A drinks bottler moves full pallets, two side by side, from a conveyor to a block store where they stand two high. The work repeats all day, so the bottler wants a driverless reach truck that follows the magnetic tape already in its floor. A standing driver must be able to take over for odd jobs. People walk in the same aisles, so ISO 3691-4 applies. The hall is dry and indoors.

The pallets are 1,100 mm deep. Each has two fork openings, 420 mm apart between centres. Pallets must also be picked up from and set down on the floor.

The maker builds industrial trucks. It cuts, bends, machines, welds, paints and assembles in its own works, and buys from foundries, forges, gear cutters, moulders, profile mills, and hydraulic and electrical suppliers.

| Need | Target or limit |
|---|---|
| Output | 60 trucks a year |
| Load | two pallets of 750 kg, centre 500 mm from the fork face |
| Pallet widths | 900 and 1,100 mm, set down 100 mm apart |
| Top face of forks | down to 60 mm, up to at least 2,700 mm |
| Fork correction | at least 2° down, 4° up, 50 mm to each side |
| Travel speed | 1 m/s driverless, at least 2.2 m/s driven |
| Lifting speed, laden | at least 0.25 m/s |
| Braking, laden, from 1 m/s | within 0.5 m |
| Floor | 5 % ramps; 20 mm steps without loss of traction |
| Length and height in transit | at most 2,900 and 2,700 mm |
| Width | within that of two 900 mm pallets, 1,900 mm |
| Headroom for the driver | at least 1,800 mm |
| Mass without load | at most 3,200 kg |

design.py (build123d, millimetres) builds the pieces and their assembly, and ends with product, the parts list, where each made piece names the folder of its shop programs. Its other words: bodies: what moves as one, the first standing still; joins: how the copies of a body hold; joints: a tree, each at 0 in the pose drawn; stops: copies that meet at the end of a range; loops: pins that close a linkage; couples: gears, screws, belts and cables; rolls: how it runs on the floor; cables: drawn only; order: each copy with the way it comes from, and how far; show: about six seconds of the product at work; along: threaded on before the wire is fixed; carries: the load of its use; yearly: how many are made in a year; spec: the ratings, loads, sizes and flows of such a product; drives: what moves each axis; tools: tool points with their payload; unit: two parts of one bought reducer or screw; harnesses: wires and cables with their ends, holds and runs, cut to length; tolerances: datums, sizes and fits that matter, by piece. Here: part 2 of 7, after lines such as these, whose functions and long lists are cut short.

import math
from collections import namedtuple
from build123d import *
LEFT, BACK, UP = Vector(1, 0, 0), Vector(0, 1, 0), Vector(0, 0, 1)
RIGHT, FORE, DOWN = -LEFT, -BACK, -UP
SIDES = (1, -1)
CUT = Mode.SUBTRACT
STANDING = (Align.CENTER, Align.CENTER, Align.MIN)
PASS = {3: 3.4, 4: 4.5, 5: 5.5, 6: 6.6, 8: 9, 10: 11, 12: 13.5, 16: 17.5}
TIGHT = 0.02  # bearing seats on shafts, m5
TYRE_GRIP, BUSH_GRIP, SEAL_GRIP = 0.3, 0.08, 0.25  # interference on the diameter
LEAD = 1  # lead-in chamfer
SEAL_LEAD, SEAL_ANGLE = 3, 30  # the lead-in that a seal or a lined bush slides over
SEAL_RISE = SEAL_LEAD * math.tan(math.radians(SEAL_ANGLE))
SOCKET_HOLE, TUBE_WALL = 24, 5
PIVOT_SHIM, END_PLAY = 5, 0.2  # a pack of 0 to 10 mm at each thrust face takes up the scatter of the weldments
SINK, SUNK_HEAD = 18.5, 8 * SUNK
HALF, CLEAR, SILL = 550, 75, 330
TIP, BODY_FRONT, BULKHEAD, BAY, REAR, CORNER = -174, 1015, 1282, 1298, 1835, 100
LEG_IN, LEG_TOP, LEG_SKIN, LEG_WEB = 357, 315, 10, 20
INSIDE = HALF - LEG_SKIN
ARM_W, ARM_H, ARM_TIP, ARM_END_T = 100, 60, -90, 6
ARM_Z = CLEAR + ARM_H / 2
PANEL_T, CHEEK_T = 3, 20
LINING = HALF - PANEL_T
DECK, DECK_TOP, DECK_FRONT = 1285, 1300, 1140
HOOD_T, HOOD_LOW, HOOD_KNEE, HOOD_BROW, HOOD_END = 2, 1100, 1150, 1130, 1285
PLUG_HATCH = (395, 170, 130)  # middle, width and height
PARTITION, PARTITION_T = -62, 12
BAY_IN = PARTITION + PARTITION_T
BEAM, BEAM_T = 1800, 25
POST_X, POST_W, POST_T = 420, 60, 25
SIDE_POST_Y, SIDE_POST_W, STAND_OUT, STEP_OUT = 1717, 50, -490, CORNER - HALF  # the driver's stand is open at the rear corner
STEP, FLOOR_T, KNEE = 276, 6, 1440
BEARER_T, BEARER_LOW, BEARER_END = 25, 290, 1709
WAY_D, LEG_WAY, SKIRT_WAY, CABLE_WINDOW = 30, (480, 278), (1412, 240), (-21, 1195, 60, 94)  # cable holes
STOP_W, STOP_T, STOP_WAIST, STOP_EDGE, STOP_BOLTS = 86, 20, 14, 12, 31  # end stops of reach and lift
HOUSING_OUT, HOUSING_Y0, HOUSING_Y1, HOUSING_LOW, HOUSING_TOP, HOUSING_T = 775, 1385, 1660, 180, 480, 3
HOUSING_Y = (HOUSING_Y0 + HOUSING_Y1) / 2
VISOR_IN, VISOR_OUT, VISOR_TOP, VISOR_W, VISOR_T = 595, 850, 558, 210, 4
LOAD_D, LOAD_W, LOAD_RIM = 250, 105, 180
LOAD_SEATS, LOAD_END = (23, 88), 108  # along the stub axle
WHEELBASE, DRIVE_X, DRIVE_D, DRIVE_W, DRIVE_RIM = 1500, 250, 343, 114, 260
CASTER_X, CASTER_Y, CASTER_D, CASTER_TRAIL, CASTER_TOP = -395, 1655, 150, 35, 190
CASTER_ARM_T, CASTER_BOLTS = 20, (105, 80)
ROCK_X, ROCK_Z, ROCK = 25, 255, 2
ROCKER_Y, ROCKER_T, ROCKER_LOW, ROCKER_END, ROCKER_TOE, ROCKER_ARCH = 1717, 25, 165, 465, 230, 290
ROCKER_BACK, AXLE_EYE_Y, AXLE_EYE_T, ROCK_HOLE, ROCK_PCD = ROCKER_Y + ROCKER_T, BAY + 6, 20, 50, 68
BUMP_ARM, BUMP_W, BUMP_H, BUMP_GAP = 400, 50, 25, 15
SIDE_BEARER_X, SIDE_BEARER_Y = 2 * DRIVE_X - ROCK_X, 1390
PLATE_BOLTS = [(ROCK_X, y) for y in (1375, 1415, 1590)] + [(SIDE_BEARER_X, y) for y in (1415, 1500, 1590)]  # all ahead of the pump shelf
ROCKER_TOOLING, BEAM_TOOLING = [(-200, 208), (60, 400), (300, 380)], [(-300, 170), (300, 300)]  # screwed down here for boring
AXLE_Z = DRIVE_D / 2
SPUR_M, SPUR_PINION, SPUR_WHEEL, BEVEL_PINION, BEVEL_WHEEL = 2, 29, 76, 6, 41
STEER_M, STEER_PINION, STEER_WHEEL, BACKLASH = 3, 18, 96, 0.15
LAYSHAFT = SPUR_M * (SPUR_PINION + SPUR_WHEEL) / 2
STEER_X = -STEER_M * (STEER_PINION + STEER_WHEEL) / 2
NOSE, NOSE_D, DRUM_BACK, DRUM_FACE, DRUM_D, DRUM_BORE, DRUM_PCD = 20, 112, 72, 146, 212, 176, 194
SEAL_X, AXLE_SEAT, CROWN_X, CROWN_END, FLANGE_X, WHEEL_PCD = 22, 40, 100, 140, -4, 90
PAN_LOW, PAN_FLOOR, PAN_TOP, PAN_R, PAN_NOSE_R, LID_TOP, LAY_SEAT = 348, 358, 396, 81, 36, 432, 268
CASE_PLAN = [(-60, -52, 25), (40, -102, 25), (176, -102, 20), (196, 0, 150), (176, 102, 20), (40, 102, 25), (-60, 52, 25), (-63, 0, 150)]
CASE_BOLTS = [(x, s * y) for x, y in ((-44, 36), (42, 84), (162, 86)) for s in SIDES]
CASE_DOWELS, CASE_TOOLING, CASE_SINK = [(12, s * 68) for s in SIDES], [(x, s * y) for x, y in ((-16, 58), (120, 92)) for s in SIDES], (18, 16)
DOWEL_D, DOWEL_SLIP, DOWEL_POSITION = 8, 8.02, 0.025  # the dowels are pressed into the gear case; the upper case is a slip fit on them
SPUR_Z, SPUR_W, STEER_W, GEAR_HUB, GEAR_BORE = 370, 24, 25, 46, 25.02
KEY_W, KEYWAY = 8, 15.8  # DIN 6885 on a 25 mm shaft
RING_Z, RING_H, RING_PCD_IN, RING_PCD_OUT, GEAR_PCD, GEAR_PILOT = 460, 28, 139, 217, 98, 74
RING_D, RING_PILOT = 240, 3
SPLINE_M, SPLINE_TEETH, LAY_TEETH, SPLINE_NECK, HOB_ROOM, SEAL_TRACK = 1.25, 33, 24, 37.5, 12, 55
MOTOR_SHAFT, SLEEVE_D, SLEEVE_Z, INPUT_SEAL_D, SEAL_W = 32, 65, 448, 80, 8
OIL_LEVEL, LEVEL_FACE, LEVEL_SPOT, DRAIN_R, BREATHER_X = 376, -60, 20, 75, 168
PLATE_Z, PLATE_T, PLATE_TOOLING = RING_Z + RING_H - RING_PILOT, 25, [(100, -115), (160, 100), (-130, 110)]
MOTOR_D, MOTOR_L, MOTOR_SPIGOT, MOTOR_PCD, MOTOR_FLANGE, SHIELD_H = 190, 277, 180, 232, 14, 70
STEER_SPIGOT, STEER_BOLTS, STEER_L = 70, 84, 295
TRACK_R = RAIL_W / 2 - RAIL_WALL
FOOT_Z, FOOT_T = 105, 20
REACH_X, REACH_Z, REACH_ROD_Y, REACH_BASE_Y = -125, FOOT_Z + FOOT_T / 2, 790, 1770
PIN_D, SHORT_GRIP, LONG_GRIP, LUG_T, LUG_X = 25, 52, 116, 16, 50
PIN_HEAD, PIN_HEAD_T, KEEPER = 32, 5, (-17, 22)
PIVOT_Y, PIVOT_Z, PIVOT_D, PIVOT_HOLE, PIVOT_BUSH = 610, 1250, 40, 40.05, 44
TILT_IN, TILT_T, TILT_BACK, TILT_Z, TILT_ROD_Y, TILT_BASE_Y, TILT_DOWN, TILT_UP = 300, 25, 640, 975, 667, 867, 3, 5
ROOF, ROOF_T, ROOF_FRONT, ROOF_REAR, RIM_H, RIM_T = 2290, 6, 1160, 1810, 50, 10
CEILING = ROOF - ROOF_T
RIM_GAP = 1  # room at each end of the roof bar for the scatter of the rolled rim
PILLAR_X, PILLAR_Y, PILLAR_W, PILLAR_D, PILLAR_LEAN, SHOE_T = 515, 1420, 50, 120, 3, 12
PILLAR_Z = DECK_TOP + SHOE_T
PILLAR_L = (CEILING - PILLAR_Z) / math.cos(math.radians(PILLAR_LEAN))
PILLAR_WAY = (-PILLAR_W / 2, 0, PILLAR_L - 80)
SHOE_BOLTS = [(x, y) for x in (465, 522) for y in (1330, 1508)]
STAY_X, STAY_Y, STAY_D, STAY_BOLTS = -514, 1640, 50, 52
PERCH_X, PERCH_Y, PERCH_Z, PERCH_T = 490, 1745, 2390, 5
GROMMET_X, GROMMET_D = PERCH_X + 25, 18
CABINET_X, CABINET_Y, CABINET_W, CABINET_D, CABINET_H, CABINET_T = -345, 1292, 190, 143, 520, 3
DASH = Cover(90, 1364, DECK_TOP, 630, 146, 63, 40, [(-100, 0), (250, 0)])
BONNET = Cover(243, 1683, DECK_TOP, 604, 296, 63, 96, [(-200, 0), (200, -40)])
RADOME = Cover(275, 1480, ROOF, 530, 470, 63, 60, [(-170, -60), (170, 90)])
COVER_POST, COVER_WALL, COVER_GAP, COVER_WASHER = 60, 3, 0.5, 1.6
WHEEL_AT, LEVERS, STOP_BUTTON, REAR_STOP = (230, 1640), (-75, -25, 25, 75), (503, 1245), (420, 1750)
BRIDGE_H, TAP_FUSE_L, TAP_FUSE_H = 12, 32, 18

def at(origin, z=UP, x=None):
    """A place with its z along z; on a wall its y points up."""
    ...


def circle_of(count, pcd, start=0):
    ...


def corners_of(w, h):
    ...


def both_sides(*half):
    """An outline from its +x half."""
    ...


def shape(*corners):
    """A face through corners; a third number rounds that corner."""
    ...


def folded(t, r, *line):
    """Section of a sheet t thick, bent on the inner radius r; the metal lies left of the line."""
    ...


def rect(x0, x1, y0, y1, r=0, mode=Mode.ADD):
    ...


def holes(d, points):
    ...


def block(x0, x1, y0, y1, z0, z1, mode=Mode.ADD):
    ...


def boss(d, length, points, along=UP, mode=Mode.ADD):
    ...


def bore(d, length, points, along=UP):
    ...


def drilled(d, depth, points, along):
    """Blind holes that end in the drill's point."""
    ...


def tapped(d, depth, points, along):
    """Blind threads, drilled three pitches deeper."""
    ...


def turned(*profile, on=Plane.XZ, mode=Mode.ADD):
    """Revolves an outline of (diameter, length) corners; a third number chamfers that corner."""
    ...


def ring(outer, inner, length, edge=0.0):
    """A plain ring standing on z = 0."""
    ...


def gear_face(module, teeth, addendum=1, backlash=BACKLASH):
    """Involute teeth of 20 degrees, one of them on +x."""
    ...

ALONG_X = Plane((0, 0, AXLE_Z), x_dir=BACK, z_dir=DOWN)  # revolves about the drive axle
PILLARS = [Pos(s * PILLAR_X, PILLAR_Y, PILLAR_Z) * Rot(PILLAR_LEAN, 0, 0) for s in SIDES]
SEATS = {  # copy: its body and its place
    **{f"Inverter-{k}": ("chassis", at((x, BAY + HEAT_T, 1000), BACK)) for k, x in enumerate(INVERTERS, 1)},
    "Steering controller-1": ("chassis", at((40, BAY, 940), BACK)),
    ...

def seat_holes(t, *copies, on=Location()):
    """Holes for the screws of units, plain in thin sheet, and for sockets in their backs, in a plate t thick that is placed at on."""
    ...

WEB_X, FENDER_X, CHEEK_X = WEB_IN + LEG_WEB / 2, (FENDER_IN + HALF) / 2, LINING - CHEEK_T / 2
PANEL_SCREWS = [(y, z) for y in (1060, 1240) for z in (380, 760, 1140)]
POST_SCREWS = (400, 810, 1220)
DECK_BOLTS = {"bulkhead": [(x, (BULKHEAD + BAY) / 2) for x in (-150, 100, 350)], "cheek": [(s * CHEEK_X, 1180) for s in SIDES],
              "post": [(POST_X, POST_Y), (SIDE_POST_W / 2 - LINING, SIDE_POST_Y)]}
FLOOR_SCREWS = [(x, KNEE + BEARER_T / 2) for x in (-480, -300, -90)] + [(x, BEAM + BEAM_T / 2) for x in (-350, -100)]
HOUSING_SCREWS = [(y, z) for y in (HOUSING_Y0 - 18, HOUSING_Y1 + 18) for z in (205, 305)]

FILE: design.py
def make_arm_end():
    with BuildPart() as part:
        with BuildSketch(Plane.XZ.offset(-ARM_TIP)):
            add(shape(*both_sides((80, CLEAR - 5, 5), (80, ARM_Z, 5), (ARM_W / 2 + 3, CLEAR + ARM_H + 2, 5))))
        extrude(amount=ARM_END_T)
        seat_holes(ARM_END_T, "Guide sensor-1")
    return part.part


def lug(t, reach, root, radius=PIN_D, hole=PIN_D, keeper=False):
    """A pin lug about its bore, which lies along z; it is welded on at x = -reach."""
    with BuildPart() as part:
        with BuildSketch():
            add(shape((-reach, -root / 2), (0, -radius), (0, radius), (-reach, root / 2)))
            Circle(radius)
            Circle(hole / 2, mode=CUT)
            if keeper:
                holes(6, [KEEPER])
        extrude(amount=t / 2, both=True)
    return part.part


def make_reach_lug():
    return lug(FOOT_T, BEAM - REACH_BASE_Y, 80)


def make_short_lug():  # for the tilt rod
    return lug(LUG_T, TILT_ROD_Y - TILT_BACK, 70, keeper=True)


def make_stub_axle():
    with BuildPart() as part:
        turned((0, -LEG_WEB + 2), (60, -LEG_WEB + 2, LEAD), (60, 0), (74, 0), (74, 10, LEAD), (59, 10), (59, LOAD_SEATS[0]), (49.99, LOAD_SEATS[0]),
               (49.99, LOAD_END - 0.5, LEAD), (0, LOAD_END - 0.5))
        tapped(12, 28, [(0, 0, LOAD_END - 0.5)], DOWN)
    return part.part


def make_reach_stop():  # closes the end of a leg rail or an inner mast rail; the roller comes from +y
    with BuildPart() as part:
        with BuildSketch():
            rect(-STOP_W / 2, STOP_W / 2, 0, 30, 3)
            holes(2 * TRACK_R, [(0, STOP_WAIST + TRACK_R)])
            holes(PASS[10], [(s * STOP_BOLTS, STOP_EDGE) for s in SIDES])
        extrude(amount=STOP_T)
    return part.part


def make_tie_bridge():  # welded on; a cable tie passes under it
    with BuildPart() as part:
        with BuildSketch(Plane.XZ):
            add(shape(*both_sides((5, 5), (5, 0), (17, 0), (17, BRIDGE_H, 5))))
        extrude(amount=4, both=True)
    return part.part


# ---------------------------------------------------------------- load wheels, rear axle and caster

def make_load_hub():
    a, b = LOAD_SEATS
    with BuildPart() as part:
        turned((89.98, 15, LEAD), (LOAD_RIM + TYRE_GRIP, 15, 2), (LOAD_RIM + TYRE_GRIP, 116, 2), (89.98, 116, LEAD), (89.98, b), (81, b), (81, a + 20), (89.98, a + 20))
    return part.part


def tyre(d, rim, width):  # its steel band is drawn nearly as far stretched as it sits on the hub
    band = rim + TYRE_GRIP - 0.08
    with BuildPart() as part:
        turned((band, -width / 2), (rim + 14, -width / 2), (d, 4 - width / 2, 4), (d, width / 2 - 4, 4), (rim + 14, width / 2), (band, width / 2))
    return part.part


def make_load_tyre():
    return tyre(LOAD_D, LOAD_RIM, LOAD_W)


def make_wheel_bearing_inner():  # 6210-2RS
    with BuildPart() as part:
        turned((50, 0, LEAD), (62, 0), (62, 4), (81, 4, 3), (81, 16, 3), (62, 16), (62, 20), (50, 20, LEAD))
    return part.part


def make_wheel_bearing_outer():
    with BuildPart() as part:
        turned((90, 0, LEAD), (90, 20, LEAD), (79, 20), (79, 19), (62.4, 19), (62.4, 16.2), (81.2, 16.2, 3), (81.2, 3.8, 3), (62.4, 3.8), (62.4, 1), (79, 1), (79, 0))
    return part.part


def make_wheel_spacer():
    return ring(60, 51, LOAD_SEATS[1] - LOAD_SEATS[0] - 20, 0.5)


def make_end_washer():  # of a load wheel
    return ring(56, PASS[12], 6)


def make_axle_beam():  # from the caster, under the driver's floor, up over the wheel's way out
    neck, dip, end = ROCKER_TOE + 20, ROCK_X - BUMP_ARM + BUMP_W, SIDE_BEARER_X + BEARER_T / 2 + 10
    with BuildPart() as part:
        with BuildSketch(Plane.XZ.offset(-ROCKER_BACK)):
            add(shape((-ROCKER_END, ROCKER_LOW, 10), (72, ROCKER_LOW, 40), (72, ROCKER_ARCH, 40), (330, ROCKER_ARCH, 40), (end, 350, 10), (end, PLATE_Z),
                      (0, PLATE_Z), (-20, 360), (-40, neck, 15), (dip + 20, neck, 15), (dip, ROCKER_TOE, 15), (-ROCKER_END, ROCKER_TOE)))
            holes(PIVOT_BUSH, [(ROCK_X, ROCK_Z)])
            holes(PASS[6], ROCKER_TOOLING)
        extrude(amount=ROCKER_T)
    return part.part


def make_drive_bearer():  # the rear axle's spine
    with BuildPart() as part:
        with BuildSketch(Plane.YZ):
            rect(AXLE_EYE_Y + AXLE_EYE_T, ROCKER_Y, BEARER_LOW, PLATE_Z)
        extrude(amount=BEARER_T / 2, both=True)
        tapped(12, 24, [(0, y, PLATE_Z) for _, y in PLATE_BOLTS[:3]], DOWN)
    return part.part


def make_side_bearer():  # carries the drive plate's left edge
    with BuildPart() as part:
        with BuildSketch(Plane.YZ):
            add(shape((SIDE_BEARER_Y, PLATE_Z - 50, 10), (ROCKER_Y, 360), (ROCKER_Y, PLATE_Z), (SIDE_BEARER_Y, PLATE_Z)))
        extrude(amount=BEARER_T / 2, both=True)
        tapped(12, 24, [(0, y, PLATE_Z) for _, y in PLATE_BOLTS[3:]], DOWN)
    return part.part


def make_axle_eye():
    with BuildPart() as part:
        with BuildSketch():
            rect(-35, 35, -35, 150, 20)
            Circle(PIVOT_BUSH / 2, mode=CUT)
        extrude(amount=AXLE_EYE_T)
    return part.part


def axle_pin(neck):
    """A flanged pin of the rear axle; z = 0 under the flange."""
    d, journal, tip = ROCK_HOLE - 0.05, PIVOT_D - 0.05, neck + 2 * PIVOT_SHIM + AXLE_EYE_T + 2
    with BuildPart() as part:
        turned((0, -8), (84, -8, LEAD), (84, 0), (d, 0), (d, neck, 0.5), (journal, neck), (journal, tip, 1.5), (0, tip))
        bore(PASS[8], 8, circle_of(4, ROCK_PCD, 45), DOWN)
    return part.part


def make_front_axle_pin():
    return axle_pin(AXLE_EYE_Y - BULKHEAD - PIVOT_SHIM - END_PLAY)


def make_rear_axle_pin():
    return axle_pin(REAR - ROCKER_BACK - PIVOT_SHIM - END_PLAY)


def make_bump_stop():  # ends the rear axle's rocking, 22 mm of step between drive wheel and caster
    with BuildPart() as part:
        block(-BUMP_W / 2, BUMP_W / 2, ROCKER_Y - BEAM, 0, BUMP_GAP, BUMP_GAP + BUMP_H)
    return part.part


def make_caster_arm():
    with BuildPart() as part:
        with BuildSketch():
            add(shape(*both_sides((70, -60, 15), (70, ROCKER_Y - CASTER_Y))))
            holes(10, corners_of(*CASTER_BOLTS))
        extrude(amount=CASTER_ARM_T)
    return part.part


def make_caster_plate():
    with BuildPart() as part:
        with BuildSketch():
            RectangleRounded(135, 110, 12)
            holes(PASS[10], corners_of(*CASTER_BOLTS))
        extrude(amount=-10)
        boss(96, 8, [(0, 0, -10)], DOWN)
    return part.part


def make_caster_swivel():
    axle = CASTER_D / 2 - CASTER_TOP
    with BuildPart() as part:
        boss(96, 14, [(0, 0, -18.1)], DOWN)
        with BuildSketch(Plane.YZ):
            add(shape((-40, -30), (CASTER_TRAIL - 25, axle - 22, 15), (CASTER_TRAIL + 25, axle - 22, 15), (44, -30)))
        extrude(amount=12, both=True)
        boss(25, 130, [(-65, CASTER_TRAIL, axle)], LEFT)
    return part.part


def make_caster_wheel():
    with BuildPart() as part:
        turned((25.1, -25), (60, -25), (66, -15), (110, -15), (116, -25), (CASTER_D, -25, 4), (CASTER_D, 25, 4), (116, 25), (110, 15), (66, 15), (60, 25), (25.1, 25))
    return part.part


def pin(grip, d=PIN_D - 0.2):
    """A headed pin with a groove for a DIN 471 circlip; z = 0 under the head."""
    g = -grip - 0.3
    with BuildPart() as part:
        turned((0, PIN_HEAD_T), (PIN_HEAD, PIN_HEAD_T, LEAD), (PIN_HEAD, 0), (d, 0), (d, g), (23.9, g), (23.9, g - 1.3), (d, g - 1.3), (d, g - 5, LEAD), (0, g - 5))
    return part.part


def make_short_pin():
    return pin(SHORT_GRIP)


def make_shift_pin():  # tight in its lugs and ball, so that only the ball's sphere slides
    return pin(SHORT_GRIP, PIN_D + TIGHT)


def make_long_pin():
    return pin(LONG_GRIP)


def make_pin_flag():  # welded round the head and screwed to the lug, so that the pin can't turn
    with BuildPart() as part:
        with BuildSketch():
            Circle(PIN_HEAD / 2 + 6)
            SlotCenterPoint(Vector(KEEPER) / 2, KEEPER, 16)
            holes(PIN_HEAD + 0.2, [(0, 0)])
            holes(PASS[6], [KEEPER])
        extrude(amount=PIN_HEAD_T)
    return part.part


def circlip(groove, t):  # DIN 471
    with BuildPart() as part:
        with BuildSketch():
            with Locations((0, -0.8)):
                Circle(groove / 2 + 3.6)
            with Locations(*[(s * 3.8, groove / 2 + 2) for s in SIDES]):
                Circle(2.8)
                Circle(1, mode=CUT)
            Circle(groove / 2, mode=CUT)
            rect(-0.8, 0.8, 0, groove, mode=CUT)
        extrude(amount=t)
    return part.part


def make_pin_circlip():
    return circlip(23.9, 1.2)


def make_shaft_circlip():
    return circlip(37.5, 1.75)


# ---------------------------------------------------------------- deck, panels and housings

HOOD_SCREWS = [(x, 1215) for x in (-400, 0, 400)]
CABINET_SCREWS = [(CABINET_X + s * 70, CABINET_Y + y) for s in SIDES for y in (25, 118)]
KNEE_SCREWS = [(x, DECK - 70) for x in (-480, -120)]


def cover_posts(cover):
    return [(cover.x + x, cover.y + y) for x, y in cover.posts]


def make_deck():
    end, corner, side = REAR - PANEL_T, CORNER - PANEL_T, REAR - CORNER
    with BuildPart() as part:
        with BuildSketch(Plane.XY.offset(DECK)):
            add(shape((-LINING, DECK_FRONT), (LINING, DECK_FRONT), (LINING, end, corner), (PARTITION, end, 10), (PARTITION, KNEE, 30), (-445, KNEE, 30),
                      (-445, 1530, 10), (STAND_OUT, 1545, 15), (STAND_OUT, side, 20), (-LINING, side)))
            rect(CABINET_X - 50, CABINET_X + 50, BAY + 8, BAY + 120, 15, CUT)
            rect(448, 530, PILLAR_Y - 25, PILLAR_Y + 25, 15, CUT)
            holes(40, [(s * STOP_BUTTON[0], STOP_BUTTON[1]) for s in SIDES] + [REAR_STOP])
            holes(12, [(s * x, y) for s in SIDES for x, y in SHOE_BOLTS] + [(STAY_X, STAY_Y + s * STAY_BOLTS) for s in SIDES])
            holes(6, HOOD_SCREWS + CABINET_SCREWS + cover_posts(DASH) + cover_posts(BONNET))
        extrude(amount=DECK_TOP - DECK)
        with Locations(*[(*p, DECK_TOP) for row in DECK_BOLTS.values() for p in row]):
            CounterSinkHole(PASS[8] / 2, SINK / 2, DECK_TOP - DECK, 90)
        seat_holes(DECK_TOP - DECK, "Lever unit-1", "Steering sensor-1")
    return part.part


def make_deck_apron():
    with BuildPart() as part:
        with BuildSketch(Plane.XZ.offset(-KNEE)):
            rect(2 - INSIDE, PARTITION - 2, DECK - 82, DECK)
            holes(6, KNEE_SCREWS)
        extrude(amount=FLOOR_T)
    return part.part


def trim_panel(s):
    """Cuts a side panel to the hood's slope, and makes its holes to the body cheek."""
    extrude(Plane.YZ * shape((BODY_FRONT, HOOD_KNEE), (HOOD_BROW - 1, DECK_TOP), (BODY_FRONT, DECK_TOP)), HALF, both=True, mode=CUT)
    bore(PASS[6], PANEL_T, [(s * HALF, y, z) for y, z in PANEL_SCREWS], RIGHT * s)


def make_left_panel():
    with BuildPart() as part:
        with BuildSketch(Plane.XY.offset(SILL)):
            add(folded(PANEL_T, CORNER - PANEL_T, (HALF, BODY_FRONT), (HALF, REAR), (POST_X + 1, REAR)))
        extrude(amount=DECK_TOP - SILL)
        trim_panel(1)
        bore(7.5, PANEL_T, [(POST_X + 14, REAR, z) for z in POST_SCREWS], FORE)
        seat_holes(PANEL_T, "Optical link-1")
    return part.part


def make_right_panel():
    with BuildPart() as part:
        block(-HALF, -LINING, BODY_FRONT, REAR - CORNER, SILL, DECK_TOP)
        trim_panel(-1)
        bore(7.5, PANEL_T, [(-HALF, SIDE_POST_Y, z) for z in POST_SCREWS], LEFT)
    return part.part


REAR_COVER_SCREWS = [(x, z) for x in (PARTITION + PARTITION_T / 2, POST_X - 14) for z in POST_SCREWS]


def make_rear_cover():
    with BuildPart() as part:
        with BuildSketch(Plane.XZ.offset(-REAR)):
            rect(PARTITION - 6, POST_X - 1, SILL + 1, DECK_TOP, 4)
            holes(PASS[6], REAR_COVER_SCREWS)
            with Locations((175, 480), (175, 1120)), GridLocations(130, 22, 3, 6):
                SlotOverall(110, 8, mode=CUT)
        extrude(amount=PANEL_T)
    return part.part


def make_hood():
    top = DECK_TOP + HOOD_T
    with BuildPart() as part:
        with BuildSketch(Plane.YZ):
            add(folded(HOOD_T, 4, (HOOD_END, top), (HOOD_BROW, top), (BODY_FRONT, HOOD_KNEE), (BODY_FRONT, HOOD_LOW)))
        extrude(amount=LINING - 0.5, both=True)
        knee, brow = Vector(PLUG_HATCH[0], BODY_FRONT, HOOD_KNEE), Vector(PLUG_HATCH[0], HOOD_BROW, top)
        with BuildSketch(Plane((knee + brow) / 2, LEFT, LEFT.cross(brow - knee))):
            RectangleRounded(*PLUG_HATCH[1:], 25)  # a hand reaches the battery's plug here
        extrude(amount=2 * HOOD_T, both=True, mode=CUT)
        bore(7.5, HOOD_T, [(s * CHEEK_X, BODY_FRONT, HOOD_LOW + 22) for s in SIDES], BACK)
        bore(PASS[6], HOOD_T, [(*p, DECK_TOP) for p in HOOD_SCREWS])
        bore(22.3, HOOD_T, [(s * STOP_BUTTON[0], STOP_BUTTON[1], DECK_TOP) for s in SIDES])  # IEC 60947-5-1 panel hole
    return part.part


def make_floor_plate():
    gate = STEP_OUT + 7
    with BuildPart() as part:
        with BuildSketch(Plane.XY.offset(STEP)):
            add(shape((2 - INSIDE, KNEE), (PARTITION - 2, KNEE), (PARTITION - 2, REAR), (gate, REAR), (gate, BEAM - 2), (-495, BEAM - 2), (2 - INSIDE, BEAM - 50)))
            rect(-HALF, SIDE_POST_W - LINING + 2, SIDE_POST_Y - POST_T / 2 - 2, SIDE_POST_Y + POST_T / 2 + 2, mode=CUT)
            holes(PASS[8], FLOOR_SCREWS)
        extrude(amount=FLOOR_T)
        seat_holes(FLOOR_T, "Pedal-1")
    return part.part


def make_floor_mat():
    with BuildPart() as part:
        with BuildSketch(Plane.XY.offset(STEP + FLOOR_T)):
            add(shape((-525, 1480, 10), (-245, 1480, 10), (-245, 1655, 10), (-75, 1655, 10), (-75, 1790, 10), (STAND_OUT, 1790, 10), (STAND_OUT, 1695, 10), (-525, 1695, 10)))
        extrude(amount=4)
    return part.part


def make_knee_panel():
    low = STEP + FLOOR_T
    with BuildPart() as part:
        with BuildSketch(Plane.YZ.offset(2 - INSIDE)):
            add(folded(2, 2, (KNEE, DECK - 58), (KNEE, low), (KNEE + 28, low)))
        extrude(amount=INSIDE + PARTITION - 4)
        bore(PASS[8], 2, [(*p, low) for p in FLOOR_SCREWS[:3]])
        bore(PASS[6], 2, [(x, KNEE, z) for x, z in KNEE_SCREWS], BACK)
        bore(SOCKET_HOLE, 2, [(SEATS["Pedal-1"][1].position.X, KNEE, low + 24)], BACK)
    return part.part


def make_back_pad():
    with BuildPart() as part:
        Box(60, 250, 420, align=(Align.MIN, Align.CENTER, Align.CENTER))
        fillet(part.edges().filter_by(Axis.X) + part.edges().group_by(Axis.X)[-1], 20)
    return part.part


def make_scanner_housing():
    w, d = (HOUSING_Y1 - HOUSING_Y0) / 2, HOUSING_OUT - HALF
    with BuildPart() as part:
        with BuildSketch(Plane.XY.offset(HOUSING_LOW)):
            add(folded(HOUSING_T, 4, (HOUSING_T, -w - 32), (HOUSING_T, -w), (d, -w), (d, w), (HOUSING_T, w), (HOUSING_T, w + 32)))
        extrude(amount=HOUSING_TOP - HOUSING_T - HOUSING_LOW)
        bore(PASS[8], HOUSING_T, [(0, y - HOUSING_Y, z) for y, z in HOUSING_SCREWS], LEFT)
        seat_holes(HOUSING_T, "Side sensor-1", on=Pos(HALF, HOUSING_Y))
    return part.part


VISOR_SCREWS = [(20, s * 70) for s in SIDES]


def make_housing_lid():
    w, d = (HOUSING_Y1 - HOUSING_Y0) / 2, HOUSING_OUT - HALF
    with BuildPart() as part:
        with BuildSketch(Plane.XY.offset(HOUSING_TOP - HOUSING_T)):
            add(shape((0, -w), (d, -w, 7), (d, w, 7), (0, w)))
            holes(PASS[6], VISOR_SCREWS)
        extrude(amount=HOUSING_T)
        seat_holes(HOUSING_T, "Laser scanner-1", on=Pos(HALF, HOUSING_Y))
    return part.part


def make_scanner_visor():
    w, wall, out = VISOR_W / 2, VISOR_IN - HALF, VISOR_OUT - HALF
    with BuildPart() as part:
        with BuildSketch(Plane.XZ):
            add(folded(VISOR_T, 4, (5, HOUSING_TOP), (wall, HOUSING_TOP), (wall, VISOR_TOP - VISOR_T), (out, VISOR_TOP - VISOR_T)))
        extrude(amount=w, both=True)
        with BuildSketch():
            add(shape((0, -w), (out - 45, -w, 20), (out, 45 - w, 20), (out, w - 45, 20), (out - 45, w, 20), (0, w)))
        extrude(amount=VISOR_TOP, mode=Mode.INTERSECT)
        bore(PASS[6], VISOR_T, [(*p, HOUSING_TOP) for p in VISOR_SCREWS])
    return part.part


def cover_body(cover, wall=0):
    """A drafted, rounded cover, or with wall the room inside it."""
    with BuildPart() as part:
        with BuildSketch():
            RectangleRounded(cover.w - 2 * wall, cover.d - 2 * wall, cover.corner - wall)
        extrude(amount=cover.h - wall, taper=10)
        fillet(part.edges().group_by(Axis.Z)[-1], 22 - wall)
    return part.part


def formed_cover(cover, *openings):
    with BuildPart() as part:
        add(cover_body(cover))
        add(cover_body(cover, COVER_WALL), mode=CUT)
        block(-cover.w, cover.w, -cover.d, cover.d, 0, COVER_GAP, CUT)
        bore(7, cover.h, [(*p, 0) for p in cover.posts])
        for d, (x, y) in openings:
            bore(d, cover.h, [(x - cover.x, y - cover.y, 0)])
    return part.part


def make_dash_cover():
    return formed_cover(DASH, *[(25, (SEATS["Lever unit-1"][1].position.X + x, DASH.y)) for x in LEVERS])


def make_bay_cover():
    return formed_cover(BONNET, (25, WHEEL_AT), (22.3, REAR_STOP))


def make_roof_cover():
    return formed_cover(RADOME)


def make_cabinet():
    w = CABINET_W / 2
    with BuildPart() as part:
        with BuildSketch(Plane.XY.offset(10)):
            add(folded(CABINET_T, 4, (-w, CABINET_D), (-w, 0), (w, 0), (w, CABINET_D)))
        extrude(amount=CABINET_H - 20)
        seat_holes(CABINET_T, "Guidance computer-1", "Safety controller-1", on=Pos(CABINET_X, CABINET_Y, DECK_TOP))
    return part.part


def cabinet_end(floor):
    w = CABINET_W / 2
    with BuildPart() as part:
        with BuildSketch():
            add(shape(*both_sides((w, 0, 7), (w, CABINET_D))))
            if floor:
                rect(-50, 50, 14, 126, 15, CUT)
                holes(PASS[6], [(x - CABINET_X, y - CABINET_Y) for x, y in CABINET_SCREWS])
        extrude(amount=10)
        tapped(5, 10, [(s * 82, CABINET_D, 5) for s in SIDES], FORE)
    return part.part


def make_cabinet_floor():
    return cabinet_end(True)


def make_cabinet_top():
    return cabinet_end(False)


DOOR_SCREWS = [(s * 82, z) for s in SIDES for z in (5, CABINET_H - 5)]


def make_cabinet_door():
    with BuildPart() as part:
        with BuildSketch(Plane.XZ.offset(-CABINET_D - 2)):
            rect(-CABINET_W / 2, CABINET_W / 2, 0.2, CABINET_H, 2)
            holes(PASS[5], DOOR_SCREWS)
            with Locations((0, 90), (0, CABINET_H - 70)), GridLocations(1, 14, 1, 4):
                SlotOverall(110, 5, mode=CUT)
        extrude(amount=2)
    return part.part


# ---------------------------------------------------------------- overhead guard

def make_pillar():
    with BuildPart() as part:
        with BuildSketch(Plane.XY.offset(-10)):
            RectangleRounded(PILLAR_W, PILLAR_D, 2 * TUBE_WALL)
            RectangleRounded(PILLAR_W - 2 * TUBE_WALL, PILLAR_D - 2 * TUBE_WALL, TUBE_WALL, mode=CUT)
        extrude(amount=PILLAR_L + 20)
        level = UP.rotate(Axis.X, -PILLAR_LEAN)
        split(bisect_by=Plane((0, 0, 0), z_dir=level))
        split(bisect_by=Plane((0, 0, PILLAR_L), z_dir=-level))
    return part.part


def make_wired_pillar():
    with BuildPart() as part:
        add(make_pillar())
        seat_holes(TUBE_WALL, "Mode panel-1", "Lamp housing-1", on=PILLARS[0])
        bore(WAY_D, TUBE_WALL, [PILLAR_WAY], LEFT)  # the roof wires leave here
    return part.part


def make_pillar_shoe():
    with BuildPart() as part:
        with BuildSketch():
            rect(445, LINING, 1312, 1528, 8)
            rect(455, 530, PILLAR_Y - 25, PILLAR_Y + 25, 15, CUT)
            holes(PASS[12], SHOE_BOLTS)
        extrude(amount=SHOE_T / 2, both=True)
    return part.part


def make_stay():
    return ring(STAY_D, STAY_D - 2 * TUBE_WALL, CEILING - PILLAR_Z)


def make_stay_shoe():
    with BuildPart() as part:
        with BuildSketch():
            RectangleRounded(STAY_D + 10, 135, 20)
            holes(PASS[12], [(0, y) for y in (-STAY_BOLTS, 0, STAY_BOLTS)])
        extrude(amount=SHOE_T)
    return part.part


PERCH_SCREWS = (-26, -48)


def make_roof_plate():
    with BuildPart() as part:
        with BuildSketch(Plane.XY.offset(CEILING)):
            add(shape(*both_sides((HALF, ROOF_FRONT), (HALF, ROOF_REAR, CORNER))))
            for x in (-235, -135, -35):
                rect(x - 30, x + 30, 1215, 1750, 20, CUT)
            rect(-485, -420, 1400, 1500, 20, CUT)
            holes(6, cover_posts(RADOME) + [(s * (PERCH_X + x), PERCH_Y) for s in SIDES for x in PERCH_SCREWS])
            holes(GROMMET_D, [(s * GROMMET_X, PERCH_Y) for s in SIDES])
        extrude(amount=ROOF_T)
        seat_holes(ROOF_T, "Display-1", "Radio-1")
    return part.part


def make_roof_rim():
    with BuildPart() as part:
        with BuildSketch(Plane.XY.offset(CEILING - RIM_H)):
            add(folded(RIM_T, CORNER - RIM_T, (HALF, ROOF_FRONT), (HALF, ROOF_REAR), (-HALF, ROOF_REAR), (-HALF, ROOF_FRONT)))
        extrude(amount=RIM_H)
        bore(20, 2 * HALF, [(-HALF, 1530, CEILING - RIM_H / 2)], LEFT)  # slinging holes
    return part.part


def make_roof_bar():
    with BuildPart() as part:
        Box(2 * (HALF - RIM_T - RIM_GAP), RIM_T, RIM_H)
    return part.part


def make_roof_gusset():
    top, low = CEILING - RIM_H, 2130
    edge = [PILLAR_Y + PILLAR_D / 2 - 30 - (z - PILLAR_Z) * math.tan(math.radians(PILLAR_LEAN)) for z in (low, top)]
    with BuildPart() as part:
        with BuildSketch(Plane.YZ):
            add(shape((edge[0], low), (edge[0] + 35, low), (1530, top - 22, 80), (1640, top - 8), (1640, top), (edge[1], top)))
        extrude(amount=RIM_T / 2, both=True)
    return part.part


def make_pillar_gusset():  # the flare at a pillar's foot
    top = 1560
    edge = [PILLAR_Y + PILLAR_D / 2 - 30 - (z - PILLAR_Z) * math.tan(math.radians(PILLAR_LEAN)) for z in (PILLAR_Z, top)]
    with BuildPart() as part:
        with BuildSketch(Plane.YZ):
            add(shape((edge[0], PILLAR_Z), (1570, PILLAR_Z), (1570, PILLAR_Z + 55, 10), (1515, PILLAR_Z + 110, 120), (edge[1] + 30, top), (edge[1], top)))
        extrude(amount=3, both=True)
    return part.part


def grommet(d, t):
    with BuildPart() as part:
        turned((d - 4, -2, LEAD), (d + 4, -2, LEAD), (d + 4, 0), (d, 0), (d, t), (d + 4, t), (d + 4, t + 2, LEAD), (d - 4, t + 2, LEAD))
    return part.part


def make_grommet():
    return grommet(GROMMET_D, ROOF_T)


def make_bulkhead_grommet():
    return grommet(WAY_D, BAY - BULKHEAD)


def make_skirt_grommet():
    return grommet(WAY_D, LEG_SKIN)


def make_pillar_grommet():
    return grommet(WAY_D, TUBE_WALL)


def make_edge_trim():  # lines the battery cables' window
    w, h = CABLE_WINDOW[2:]
    with BuildPart() as part:
        for grow, z0, z1 in ((4, -2, 0), (0, 0, BAY - BULKHEAD), (4, BAY - BULKHEAD, BAY - BULKHEAD + 2)):
            with BuildSketch(Plane.XY.offset(z0)):
                RectangleRounded(w + 2 * grow, h + 2 * grow, 15 + grow)
                RectangleRounded(w - 4, h - 4, 13, mode=CUT)
            extrude(amount=z1 - z0)
    return part.part


def make_cover_washer():  # takes up the scatter of a formed wall
    return ring(18, 6.4, COVER_WASHER)


def make_sensor_perch():
    high = PERCH_Z - ROOF
    with BuildPart() as part:
        with BuildSketch(Plane.XZ):
            add(folded(PERCH_T, 5, (-58, 0), (0, 0), (0, high + 22)))
        extrude(amount=46, both=True)
        with BuildSketch(Plane.YZ):
            add(shape(*both_sides((22, 0), (22, high - 35), (46, high - 12), (46, high + 22, 5))))
        extrude(amount=-60, mode=Mode.INTERSECT)
        bore(PASS[6], PERCH_T, [(x, 0, 0) for x in PERCH_SCREWS])
        seat_holes(PERCH_T, "Roof sensor-1", on=Pos(PERCH_X, PERCH_Y, ROOF))
    return part.part


# ---------------------------------------------------------------- drive and steering unit

Taper = namedtuple("Taper", "bore outer width cone cup corner roller count angle lean apex reach")


def taper(bore, outer, width, cone, cup, corner, count):
    """A taper roller bearing from its catalogue sizes; its rollers' axes meet in the apex."""
    roller, lean = 0.235 * (outer - bore), 12
    reach = (bore + outer) / 4 / math.sin(math.radians(lean))
    angle = lean + math.degrees(math.atan(roller / 2 / reach))
    return Taper(bore, outer, width, cone, cup, corner, roller, count, angle, lean, width - 0.53 * cone - reach * math.cos(math.radians(lean)), reach)


AXLE_BEARING = taper(45, 85, 20.75, 19, 16, 1.5, 18)  # 30209, beside the wheel
END_BEARING = taper(35, 72, 18.25, 17, 15, 1.5, 16)  # 30207, in the cover
PINION_BEARING = taper(35, 62, 18, 18, 14, 1, 20)  # 32007 X, behind the bevel pinion
LAY_BEARING = taper(25, 52, 16.25, 15, 13, 1, 16)  # 30205, in the upper case
AXLE_SHOULDER = AXLE_SEAT + AXLE_BEARING.width - AXLE_BEARING.cone
AXLE_END, SPLINE_END = CROWN_END + END_BEARING.cone, CROWN_END - 0.5
LAY_SHOULDER = LAY_SEAT + PINION_BEARING.width - PINION_BEARING.cone
LAY_END = PAN_TOP + LAY_BEARING.cone
DRAFT, SEAL_D, CORE_D, NECK_CORE, DRUM_FLOOR, LAY_ROOM = 0.025, 72, 62, 52, DRUM_BACK + 12, (45, 26)
NECK, CAST_BLEND, COVER_T, COVER_SPIGOT, SHIM = (39, 56), 5, 12, 10, 0.5
LAY_WAY, LAY_WAY_Z = PINION_BEARING.outer + 1, LAY_SEAT + 16  # the lower cup drops freely as far as its seat

AXLE_CUP_SEAT, END_CUP_SEAT, PINION_CUP_SEAT, LAY_CUP_SEAT = (b.outer - TIGHT for b in (AXLE_BEARING, END_BEARING, PINION_BEARING, LAY_BEARING))  # N7


def drafted_drum(d, near, far, near_rise, far_rise):
    """A drum on the axle whose ends rise toward the parting."""
    with BuildPart() as part:
        with BuildSketch():
            add(shape((near, d / 2), *[(near - near_rise, 0)] * bool(near_rise), (near, -d / 2), (near, -d), (far, -d), (far, -d / 2), *[(far + far_rise, 0)] * bool(far_rise),
                      (far, d / 2), (far, d), (near, d)))
        extrude(amount=2 * AXLE_Z)
        boss(d, DRUM_D, [(0, 0, AXLE_Z)], LEFT, Mode.INTERSECT)
    return part.part


def case_neck():
    """The oval neck, blended into the drum."""
    with BuildPart() as part:
        boss(DRUM_D, DRUM_D, [(0, 0, AXLE_Z)], LEFT)
        with BuildSketch(Plane.XY.offset(LAY_SEAT - 10)), Locations((LAYSHAFT, 0)):
            Ellipse(*NECK)
        neck = extrude(amount=PAN_FLOOR - LAY_SEAT + 10, mode=Mode.PRIVATE)
        add(neck)
        fillet(part.edges().filter_by(GeomType.BSPLINE), CAST_BLEND)
        block(DRUM_BACK + 3, DRUM_FACE, -DRUM_D, DRUM_D, AXLE_Z, PAN_FLOOR, Mode.INTERSECT)
        add(neck)
    return part.part


def case_body(stock=0):
    """The outside of the gear case, parted at y = 0, with stock on the faces that are machined."""
    wide = DRUM_D / 2
    with BuildPart() as part:
        with BuildSketch(Plane.XY.offset(PAN_LOW)):
            add(shape(*CASE_PLAN))
        extrude(amount=PAN_TOP - PAN_LOW + 2 * stock)
        with BuildSketch(Plane.YZ):
            add(shape((0, PAN_LOW), (wide, PAN_LOW + wide * DRAFT), (wide, PAN_TOP + stock), *([(0, PAN_TOP + 2 * stock)] if stock else []),
                      (-wide, PAN_TOP + stock), (-wide, PAN_LOW + wide * DRAFT)))
        extrude(amount=DRUM_D, both=True, mode=Mode.INTERSECT)
        add(drafted_drum(NOSE_D, NOSE + 1.5, DRUM_FLOOR, 1.5, 0))
        add(drafted_drum(DRUM_D, DRUM_BACK + 3, DRUM_FACE + stock, 3, stock))
        add(case_neck())
        under_pan = part.faces().filter_by(GeomType.EXTRUSION).edges().filter_by(lambda e: e.bounding_box().min.Z > PAN_LOW - 1)
        round_nose = part.edges().filter_by(GeomType.ELLIPSE).filter_by(lambda e: e.center().X > AXLE_SEAT and math.hypot((e @ 0.5).Y, (e @ 0.5).Z - AXLE_Z) < NOSE_D / 2 + 1)
        fillet(under_pan + round_nose, CAST_BLEND)
    return part.part


def case_core(reach=0):
    """The cored rooms of the gear case, with prints that reach past its faces."""
    with BuildPart() as part:
        turned((0, NOSE - reach), (CORE_D, NOSE - reach), (CORE_D, DRUM_FLOOR), (DRUM_BORE - 6, DRUM_FLOOR, 4), (DRUM_BORE - 6, DRUM_FACE + reach),
               (0, DRUM_FACE + reach), on=ALONG_X)
        boss(NECK_CORE, PAN_FLOOR - AXLE_Z - 60, [(LAYSHAFT, 0, AXLE_Z + 60)])
        with BuildSketch(Plane.XY.offset(PAN_FLOOR)) as pan:
            Circle(PAN_NOSE_R)
            with Locations((LAYSHAFT, 0)):
                Circle(PAN_R)
            fillet([v for v in pan.vertices() if abs(v.Y) > 1], 12)
        room = extrude(amount=PAN_TOP - PAN_FLOOR + reach, mode=Mode.PRIVATE).solid()
        add(room.fillet(3, room.edges().group_by(Axis.Z)[0]))
    return part.part


def make_gear_case():
    with BuildPart() as part:
        add(case_body())
        add(case_core(), mode=CUT)
        bore(SEAL_D, AXLE_SEAT - NOSE, [(NOSE, 0, AXLE_Z)], LEFT)
        bore(AXLE_CUP_SEAT, DRUM_FACE - AXLE_SEAT, [(AXLE_SEAT, 0, AXLE_Z)], LEFT)
        bore(DRUM_BORE, COVER_SPIGOT + 2, [(DRUM_FACE, 0, AXLE_Z)], RIGHT)
        with Locations(at((DRUM_FACE, 0, AXLE_Z), RIGHT)):
            Cone(DRUM_BORE / 2 + LEAD, DRUM_BORE / 2, LEAD, align=STANDING, mode=CUT)  # leads the O-ring in
        bore(PINION_CUP_SEAT, PAN_TOP - LAY_SEAT, [(LAYSHAFT, 0, LAY_SEAT - SHIM)])
        bore(LAY_WAY, PAN_TOP - LAY_WAY_Z, [(LAYSHAFT, 0, LAY_WAY_Z)])
        bore(LEVEL_SPOT, 5, [(LEVEL_FACE, 0, OIL_LEVEL)], RIGHT)  # level plug: both stages and all bearings share one oil bath
        bore(12, -LEVEL_FACE, [(LEVEL_FACE, 0, OIL_LEVEL)], LEFT)
        tapped(8, 17, [(DRUM_FACE, y, AXLE_Z + z) for y, z in circle_of(8, DRUM_PCD, 22.5)], RIGHT)
        tapped(10, 19, [(*p, PAN_TOP) for p in CASE_BOLTS], DOWN)
        drilled(DOWEL_D - 0.2, 14, [(*p, PAN_TOP) for p in CASE_DOWELS], DOWN)
        bore(DOWEL_D, 12, [(*p, PAN_TOP) for p in CASE_DOWELS], DOWN)
    return part.part


def make_upper_case():
    high = LID_TOP - PAN_TOP
    with BuildPart() as part:
        with BuildSketch():
            add(shape(*CASE_PLAN))
            holes(GEAR_PILOT, [(0, 0)])
            holes(DOWEL_SLIP, CASE_DOWELS)
            holes(PASS[6], CASE_TOOLING)
            holes(12, [(BREATHER_X, 0)])
        extrude(amount=high)
        bore(LAY_CUP_SEAT, LAY_BEARING.width + SHIM, [(LAYSHAFT, 0, 0)])
        bore(*LAY_ROOM, [(LAYSHAFT, 0, 0)])
        with Locations(*[(*p, high) for p in CASE_BOLTS]):
            CounterBoreHole(PASS[10] / 2, CASE_SINK[0] / 2, CASE_SINK[1], high)
        tapped(10, 22, [(*p, high) for p in circle_of(6, GEAR_PCD)], DOWN)
    return part.part


def make_case_cover():  # the low plug drains the oil; through the middle one a gauge reads the axle's end play
    seat, spigot, groove = CROWN_END + END_BEARING.width + SHIM - DRUM_FACE, DRUM_BORE - 0.2, DRUM_BORE - 4.8
    with BuildPart() as part:
        turned((END_CUP_SEAT, -COVER_SPIGOT, LEAD), (spigot, -COVER_SPIGOT, 0.5), (spigot, -7), (groove, -7), (groove, -3), (spigot, -3), (spigot, 0), (DRUM_D, 0),
               (DRUM_D, COVER_T, LEAD), (100, COVER_T), (100, 38, 2), (12, 38), (12, 29), (64, 29), (64, seat), (END_CUP_SEAT, seat))
        bore(PASS[8], COVER_T, circle_of(8, DRUM_PCD, 22.5))
        bore(12, COVER_T + COVER_SPIGOT, [(0, -DRAIN_R, COVER_T)], DOWN)
    return part.part


def make_cover_o_ring():
    with BuildPart() as part:
        Torus(87, 1.5)
    return part.part


def make_axle_shim():  # DIN 988; its thickness is picked to set the bearings
    return ring(71.8, 56, SHIM)


def make_pinion_shim():  # DIN 988; picked to set the pinion's depth
    return ring(61.8, 50, SHIM)


def make_layshaft_shim():  # DIN 988; picked to set the bearings
    return ring(51.8, 42, SHIM)


def make_support_ring():  # DIN 988 S
    return ring(35, 25.1, PAN_TOP - SPUR_Z - SPUR_W)


def make_oil_plug():  # DIN 908
    with BuildPart() as part:
        turned((0, -8), (12, -8, LEAD), (12, 0), (17, 0), (17, 3), (0, 3))
        with BuildSketch(Plane.XY.offset(3)):
            RegularPolygon(3, 6, major_radius=False)
        extrude(amount=-6, mode=CUT)
    return part.part


def make_breather():  # also the filler
    with BuildPart() as part:
        turned((0, -10), (12, -10, LEAD), (12, 8), (18, 8), (18, 22, 2), (0, 22))
        with BuildSketch():
            RegularPolygon(8.5, 6, major_radius=False)
        extrude(amount=6)
    return part.part


def make_dowel():  # ISO 2338
    with BuildPart() as part:
        Cylinder(DOWEL_D / 2, 24, align=STANDING)
        chamfer(part.edges().filter_by(GeomType.CIRCLE), 0.6)
    return part.part


def taper_cup(b):
    slope = math.tan(math.radians(b.angle))
    with BuildPart() as part:
        Cylinder(b.outer / 2, b.cup, align=STANDING)
        fillet(part.edges().filter_by(GeomType.CIRCLE).sort_by(Axis.Z)[0], b.corner)
        Cone(0.04 - b.apex * slope, 0.04 + (b.cup - b.apex) * slope, b.cup, align=STANDING, mode=CUT)
    return part.part


def taper_cone(b):
    """The inner ring with its cage and rollers."""
    half = math.radians(b.angle - b.lean)
    slope, long = math.tan(math.radians(b.lean) - half), 0.68 * b.cone
    low, high = b.width - 0.87 * b.cone, b.width - 0.19 * b.cone
    r_low, r_high = (low - b.apex) * slope + 0.05, (high - b.apex) * slope + 0.05
    cage, flare = (b.bore + b.outer) / 4 + 0.2 * b.roller, 0.41 * b.cone * math.tan(math.radians(b.lean))
    lip, rib = 0.12 * b.roller, 0.35 * b.roller
    with BuildPart() as part:
        with Locations((0, 0, (low + high) / 2)):
            Cone(cage - flare, cage + flare, 0.82 * b.cone)
            Cone(cage - flare - lip, cage + flare - lip, 0.82 * b.cone, mode=CUT)
        with Locations(*[Rot(0, 0, 360 * k / b.count) * Pos(0, 0, b.apex) * Rot(0, b.lean, 0) * Pos(0, 0, b.reach) for k in range(b.count)]):
            Cone((b.reach - long / 2) * math.tan(half), (b.reach + long / 2) * math.tan(half), long)
        with BuildSketch(Plane.XZ):
            Polygon((b.bore / 2, b.width - b.cone), (r_low + lip, b.width - b.cone), (r_low + lip, low), (r_low, low), (r_high, high), (r_high + rib, high),
                    (r_high + rib, b.width), (b.bore / 2, b.width), align=None)
        revolve(axis=Axis.Z)
        fillet(part.edges().filter_by(GeomType.CIRCLE).group_by(Axis.Z)[-1].sort_by(SortBy.RADIUS)[0], b.corner)
    return part.part


def make_axle_bearing_cup():
    return taper_cup(AXLE_BEARING)


def make_axle_bearing_cone():
    return taper_cone(AXLE_BEARING)


def make_end_bearing_cup():
    return taper_cup(END_BEARING)


def make_end_bearing_cone():
    return taper_cone(END_BEARING)


def make_pinion_bearing_cup():
    return taper_cup(PINION_BEARING)


def make_pinion_bearing_cone():
    return taper_cone(PINION_BEARING)


def make_layshaft_bearing_cup():
    return taper_cup(LAY_BEARING)


def make_layshaft_bearing_cone():
    return taper_cone(LAY_BEARING)


def lip_seal(shaft, seat):  # DIN 3760, open toward +z
    outer = seat + SEAL_GRIP
    with BuildPart() as part:
        turned((shaft + 2, 0), (outer, 0), (outer, SEAL_W, 0.5), (seat - 4, SEAL_W), (seat - 4, 2), (shaft + 6, 2), (shaft + 5, 7), (shaft - 0.8, 7), (shaft - 0.8, 5))
    return part.part


def make_axle_seal():
    return lip_seal(SEAL_TRACK, SEAL_D)


def make_input_seal():
    return lip_seal(SLEEVE_D, INPUT_SEAL_D)


def make_seal_sleeve():  # pressed on the motor's shaft; wider than the pinion, which so passes the seal's lip
    seat = MOTOR_SHAFT - 0.02
    with BuildPart() as part:
        turned((seat, 0, LEAD), (SLEEVE_D - 2 * SEAL_RISE, 0), (SLEEVE_D, SEAL_LEAD), (SLEEVE_D, 20, LEAD), (seat, 20, LEAD))
    return part.part


def axle_blank(stock=0):
    """The axle as turned, with stock on the diameters that are ground."""
    track, inner, outer, spline = SEAL_TRACK + stock, AXLE_BEARING.bore + TIGHT + stock, END_BEARING.bore + TIGHT + stock, SPLINE_M * (SPLINE_TEETH + 2)
    with BuildPart() as part:
        turned((0, FLANGE_X - 12), (49.95, FLANGE_X - 12, LEAD), (49.95, FLANGE_X), (118, FLANGE_X, LEAD), (118, FLANGE_X + 16, LEAD), (track, FLANGE_X + 16),
               (track, AXLE_SHOULDER, LEAD), (inner, AXLE_SHOULDER), (inner, CROWN_X - HOB_ROOM, 0.5), (SPLINE_NECK, CROWN_X - HOB_ROOM), (SPLINE_NECK, CROWN_X),
               (spline, CROWN_X), (spline, SPLINE_END, LEAD), (outer, SPLINE_END), (outer, AXLE_END - 0.5, LEAD), (0, AXLE_END - 0.5))
    return part.part


def make_drive_axle():  # an involute spline drives it; each cone has a hardened and ground journal, and the inner one passes clear over the spline
    with BuildPart() as part:
        add(axle_blank())
        bore(12, 16, [(*p, FLANGE_X) for p in circle_of(6, WHEEL_PCD)])
        tapped(12, 28, [(0, 0, AXLE_END - 0.5)], DOWN)
        with BuildSketch(Plane.XY.offset(CROWN_X)):
            Circle(25)
            add(gear_face(SPLINE_M, SPLINE_TEETH, 1.2), mode=CUT)
        extrude(amount=SPLINE_END - CROWN_X, mode=CUT)
    return part.part


def make_axle_spacer():  # faced at assembly to set the bevel gears' backlash
    return ring(57, 45.5, CROWN_X - AXLE_SEAT - AXLE_BEARING.width, 0.5)


def make_axle_washer():
    return ring(44, PASS[12], 6)


def make_layshaft_spacer():
    return ring(45, 35.5, SPUR_Z - LAY_SEAT - PINION_BEARING.width, 0.5)


def spline_bore(teeth):
    return SPLINE_M * (teeth - 2) + 0.2


def spline_way(teeth):
    """The broached outline in a hub."""
    return gear_face(SPLINE_M, teeth, 1.02, BACKLASH - 0.04)


def make_crown_wheel():  # drawn to its pitch cone, without teeth
    slope = BEVEL_PINION / BEVEL_WHEEL
    with BuildPart() as part:
        turned((spline_bore(SPLINE_TEETH), CROWN_X, LEAD), (62, CROWN_X), (62, 122), (104, 122), (110, LAYSHAFT + 55 * slope + 0.3), (164, LAYSHAFT + 82 * slope + 0.3), (164, 134), (56, 134),
               (56, CROWN_END), (spline_bore(SPLINE_TEETH), CROWN_END, LEAD))
        extrude(Pos(0, 0, CROWN_X) * spline_way(SPLINE_TEETH), CROWN_END - CROWN_X, dir=UP, mode=CUT)
    return part.part


def make_bevel_pinion():  # drawn to its pitch cone, without teeth
    slope, lower, upper, spline = 2 * BEVEL_PINION / BEVEL_WHEEL, PINION_BEARING.bore + TIGHT, LAY_BEARING.bore + TIGHT, SPUR_Z - 8
    with BuildPart() as part:
        turned((0, AXLE_Z + 55), (55 * slope, AXLE_Z + 55), (82 * slope, AXLE_Z + 82), (82 * slope, AXLE_Z + 83), (33, AXLE_Z + 83), (42, LAY_SHOULDER - 5), (42, LAY_SHOULDER),
               (lower, LAY_SHOULDER), (lower, spline, LEAD), (upper, spline), (upper, LAY_END - 0.5, LEAD), (0, LAY_END - 0.5))
        extrude(Pos(0, 0, spline) * gear_face(SPLINE_M, LAY_TEETH), SPUR_Z + SPUR_W - 0.5 - spline, dir=UP)
        tapped(8, 18, [(0, 0, LAY_END - 0.5)], DOWN)
    return part.part


def keyed_gear(module, teeth, width):
    """A spur gear for a 25 mm shaft with a DIN 6885 keyway."""
    with BuildPart() as part:
        extrude(gear_face(module, teeth), width, dir=UP)
        bore(GEAR_BORE, width, [(0, 0, 0)])
        block(0, KEYWAY, -KEY_W / 2, KEY_W / 2, 0, width, CUT)
    return part.part


def make_motor_pinion():
    return keyed_gear(SPUR_M, SPUR_PINION, SPUR_W)


def make_spur_wheel():  # splined, as the brake's torque reverses through it
    with BuildPart() as part:
        extrude(gear_face(SPUR_M, SPUR_WHEEL), SPUR_W - 2, dir=UP)
        boss(GEAR_HUB, SPUR_W, [(0, 0, -1)])
        bore(spline_bore(LAY_TEETH), SPUR_W, [(0, 0, -1)])
        extrude(Pos(0, 0, -1) * spline_way(LAY_TEETH), SPUR_W, dir=UP, mode=CUT)
    return part.part


def make_steering_pinion():
    return keyed_gear(STEER_M, STEER_PINION, STEER_W + 2)


def make_shaft_washer():
    return ring(33, PASS[8], 3)


GEAR_TOP = RING_Z + 3 - LID_TOP


def steering_gear(rim):
    land = RING_Z - LID_TOP
    with BuildPart() as part:
        extrude(rim, STEER_W, dir=UP)
        turned((0, -5), (GEAR_PILOT - 0.05, -5, 0.5), (GEAR_PILOT - 0.05, 0), (160, 0), (160, land), (114.96, land), (114.96, GEAR_TOP, 0.5), (0, GEAR_TOP))
        bore(68, 50, [(0, 0, -5)])
        bore(INPUT_SEAL_D, SEAL_W, [(0, 0, GEAR_TOP)], DOWN)
        bore(PASS[10], GEAR_TOP, circle_of(6, GEAR_PCD))
        with Locations(*[at(p, DOWN) for p in circle_of(12, RING_PCD_IN)]):
            CounterSinkHole(PASS[8] / 2, SINK / 2, land, 90)
    return part.part


def make_steering_gear():
    return steering_gear(gear_face(STEER_M, STEER_WHEEL))


def make_slewing_inner_ring():
    with BuildPart() as part:
        turned((115, 0, 0.5), (172, 0), (172, 7), (186, 14), (172, 21), (172, RING_H), (115, RING_H, 0.5))
        bore(8, RING_H, circle_of(12, RING_PCD_IN))
    return part.part


def make_slewing_outer_ring():
    with BuildPart() as part:
        turned((RING_D - 0.03, 0, LEAD), (RING_D - 0.03, RING_H, 0.5), (172.2, RING_H), (172.2, 21), (186.2, 14), (172.2, 7), (172.2, 0))
        with Locations(*[at(p, DOWN) for p in circle_of(12, RING_PCD_OUT)]):
            CounterBoreHole(PASS[8] / 2, 7, 8.6, RING_H)
    return part.part


def make_drive_hub():
    with BuildPart() as part:
        turned((50, FLANGE_X - 16, LEAD), (230, FLANGE_X - 16), (230, -55, LEAD), (DRIVE_RIM + TYRE_GRIP, -55, 2), (DRIVE_RIM + TYRE_GRIP, 55, 2), (230, 55, LEAD),
               (230, FLANGE_X), (50, FLANGE_X, LEAD))
        bore(PASS[12], 16, [(*p, FLANGE_X) for p in circle_of(6, WHEEL_PCD)], DOWN)
    return part.part


BEARERS = (INSIDE - BEARER_T / 2, BAY_IN + BEARER_T / 2)


def make_drive_plate():
    x0, x1, y1 = ROCK_X - 20 - DRIVE_X, SIDE_BEARER_X + 20 - DRIVE_X, RING_D / 2 + 15
    with BuildPart() as part:
        with BuildSketch():
            add(shape((x0, -145, 10), (110, -145, 60), (x1, SIDE_BEARER_Y - WHEELBASE, 10), (x1, y1, 10), (x0, y1, 10)))
            holes(MOTOR_SPIGOT, [(0, 0)])
            holes(STEER_SPIGOT, [(STEER_X, 0)])
            holes(PASS[6], PLATE_TOOLING)
            holes(PASS[12], [(x - DRIVE_X, y - WHEELBASE) for x, y in PLATE_BOLTS])
            holes(8, circle_of(12, RING_PCD_OUT) + [(STEER_X + x, y) for x, y in corners_of(STEER_BOLTS, STEER_BOLTS)])
        extrude(amount=PLATE_T)
        tapped(10, 13, [(*p, PLATE_T) for p in circle_of(4, MOTOR_PCD, 45)], DOWN)
        bore(RING_D, RING_PILOT, [(0, 0, 0)])  # H7; centres the slewing ring on the motor's axis
    return part.part


PHASES, SPEED_SOCKET = (-35, 0, 35), 30
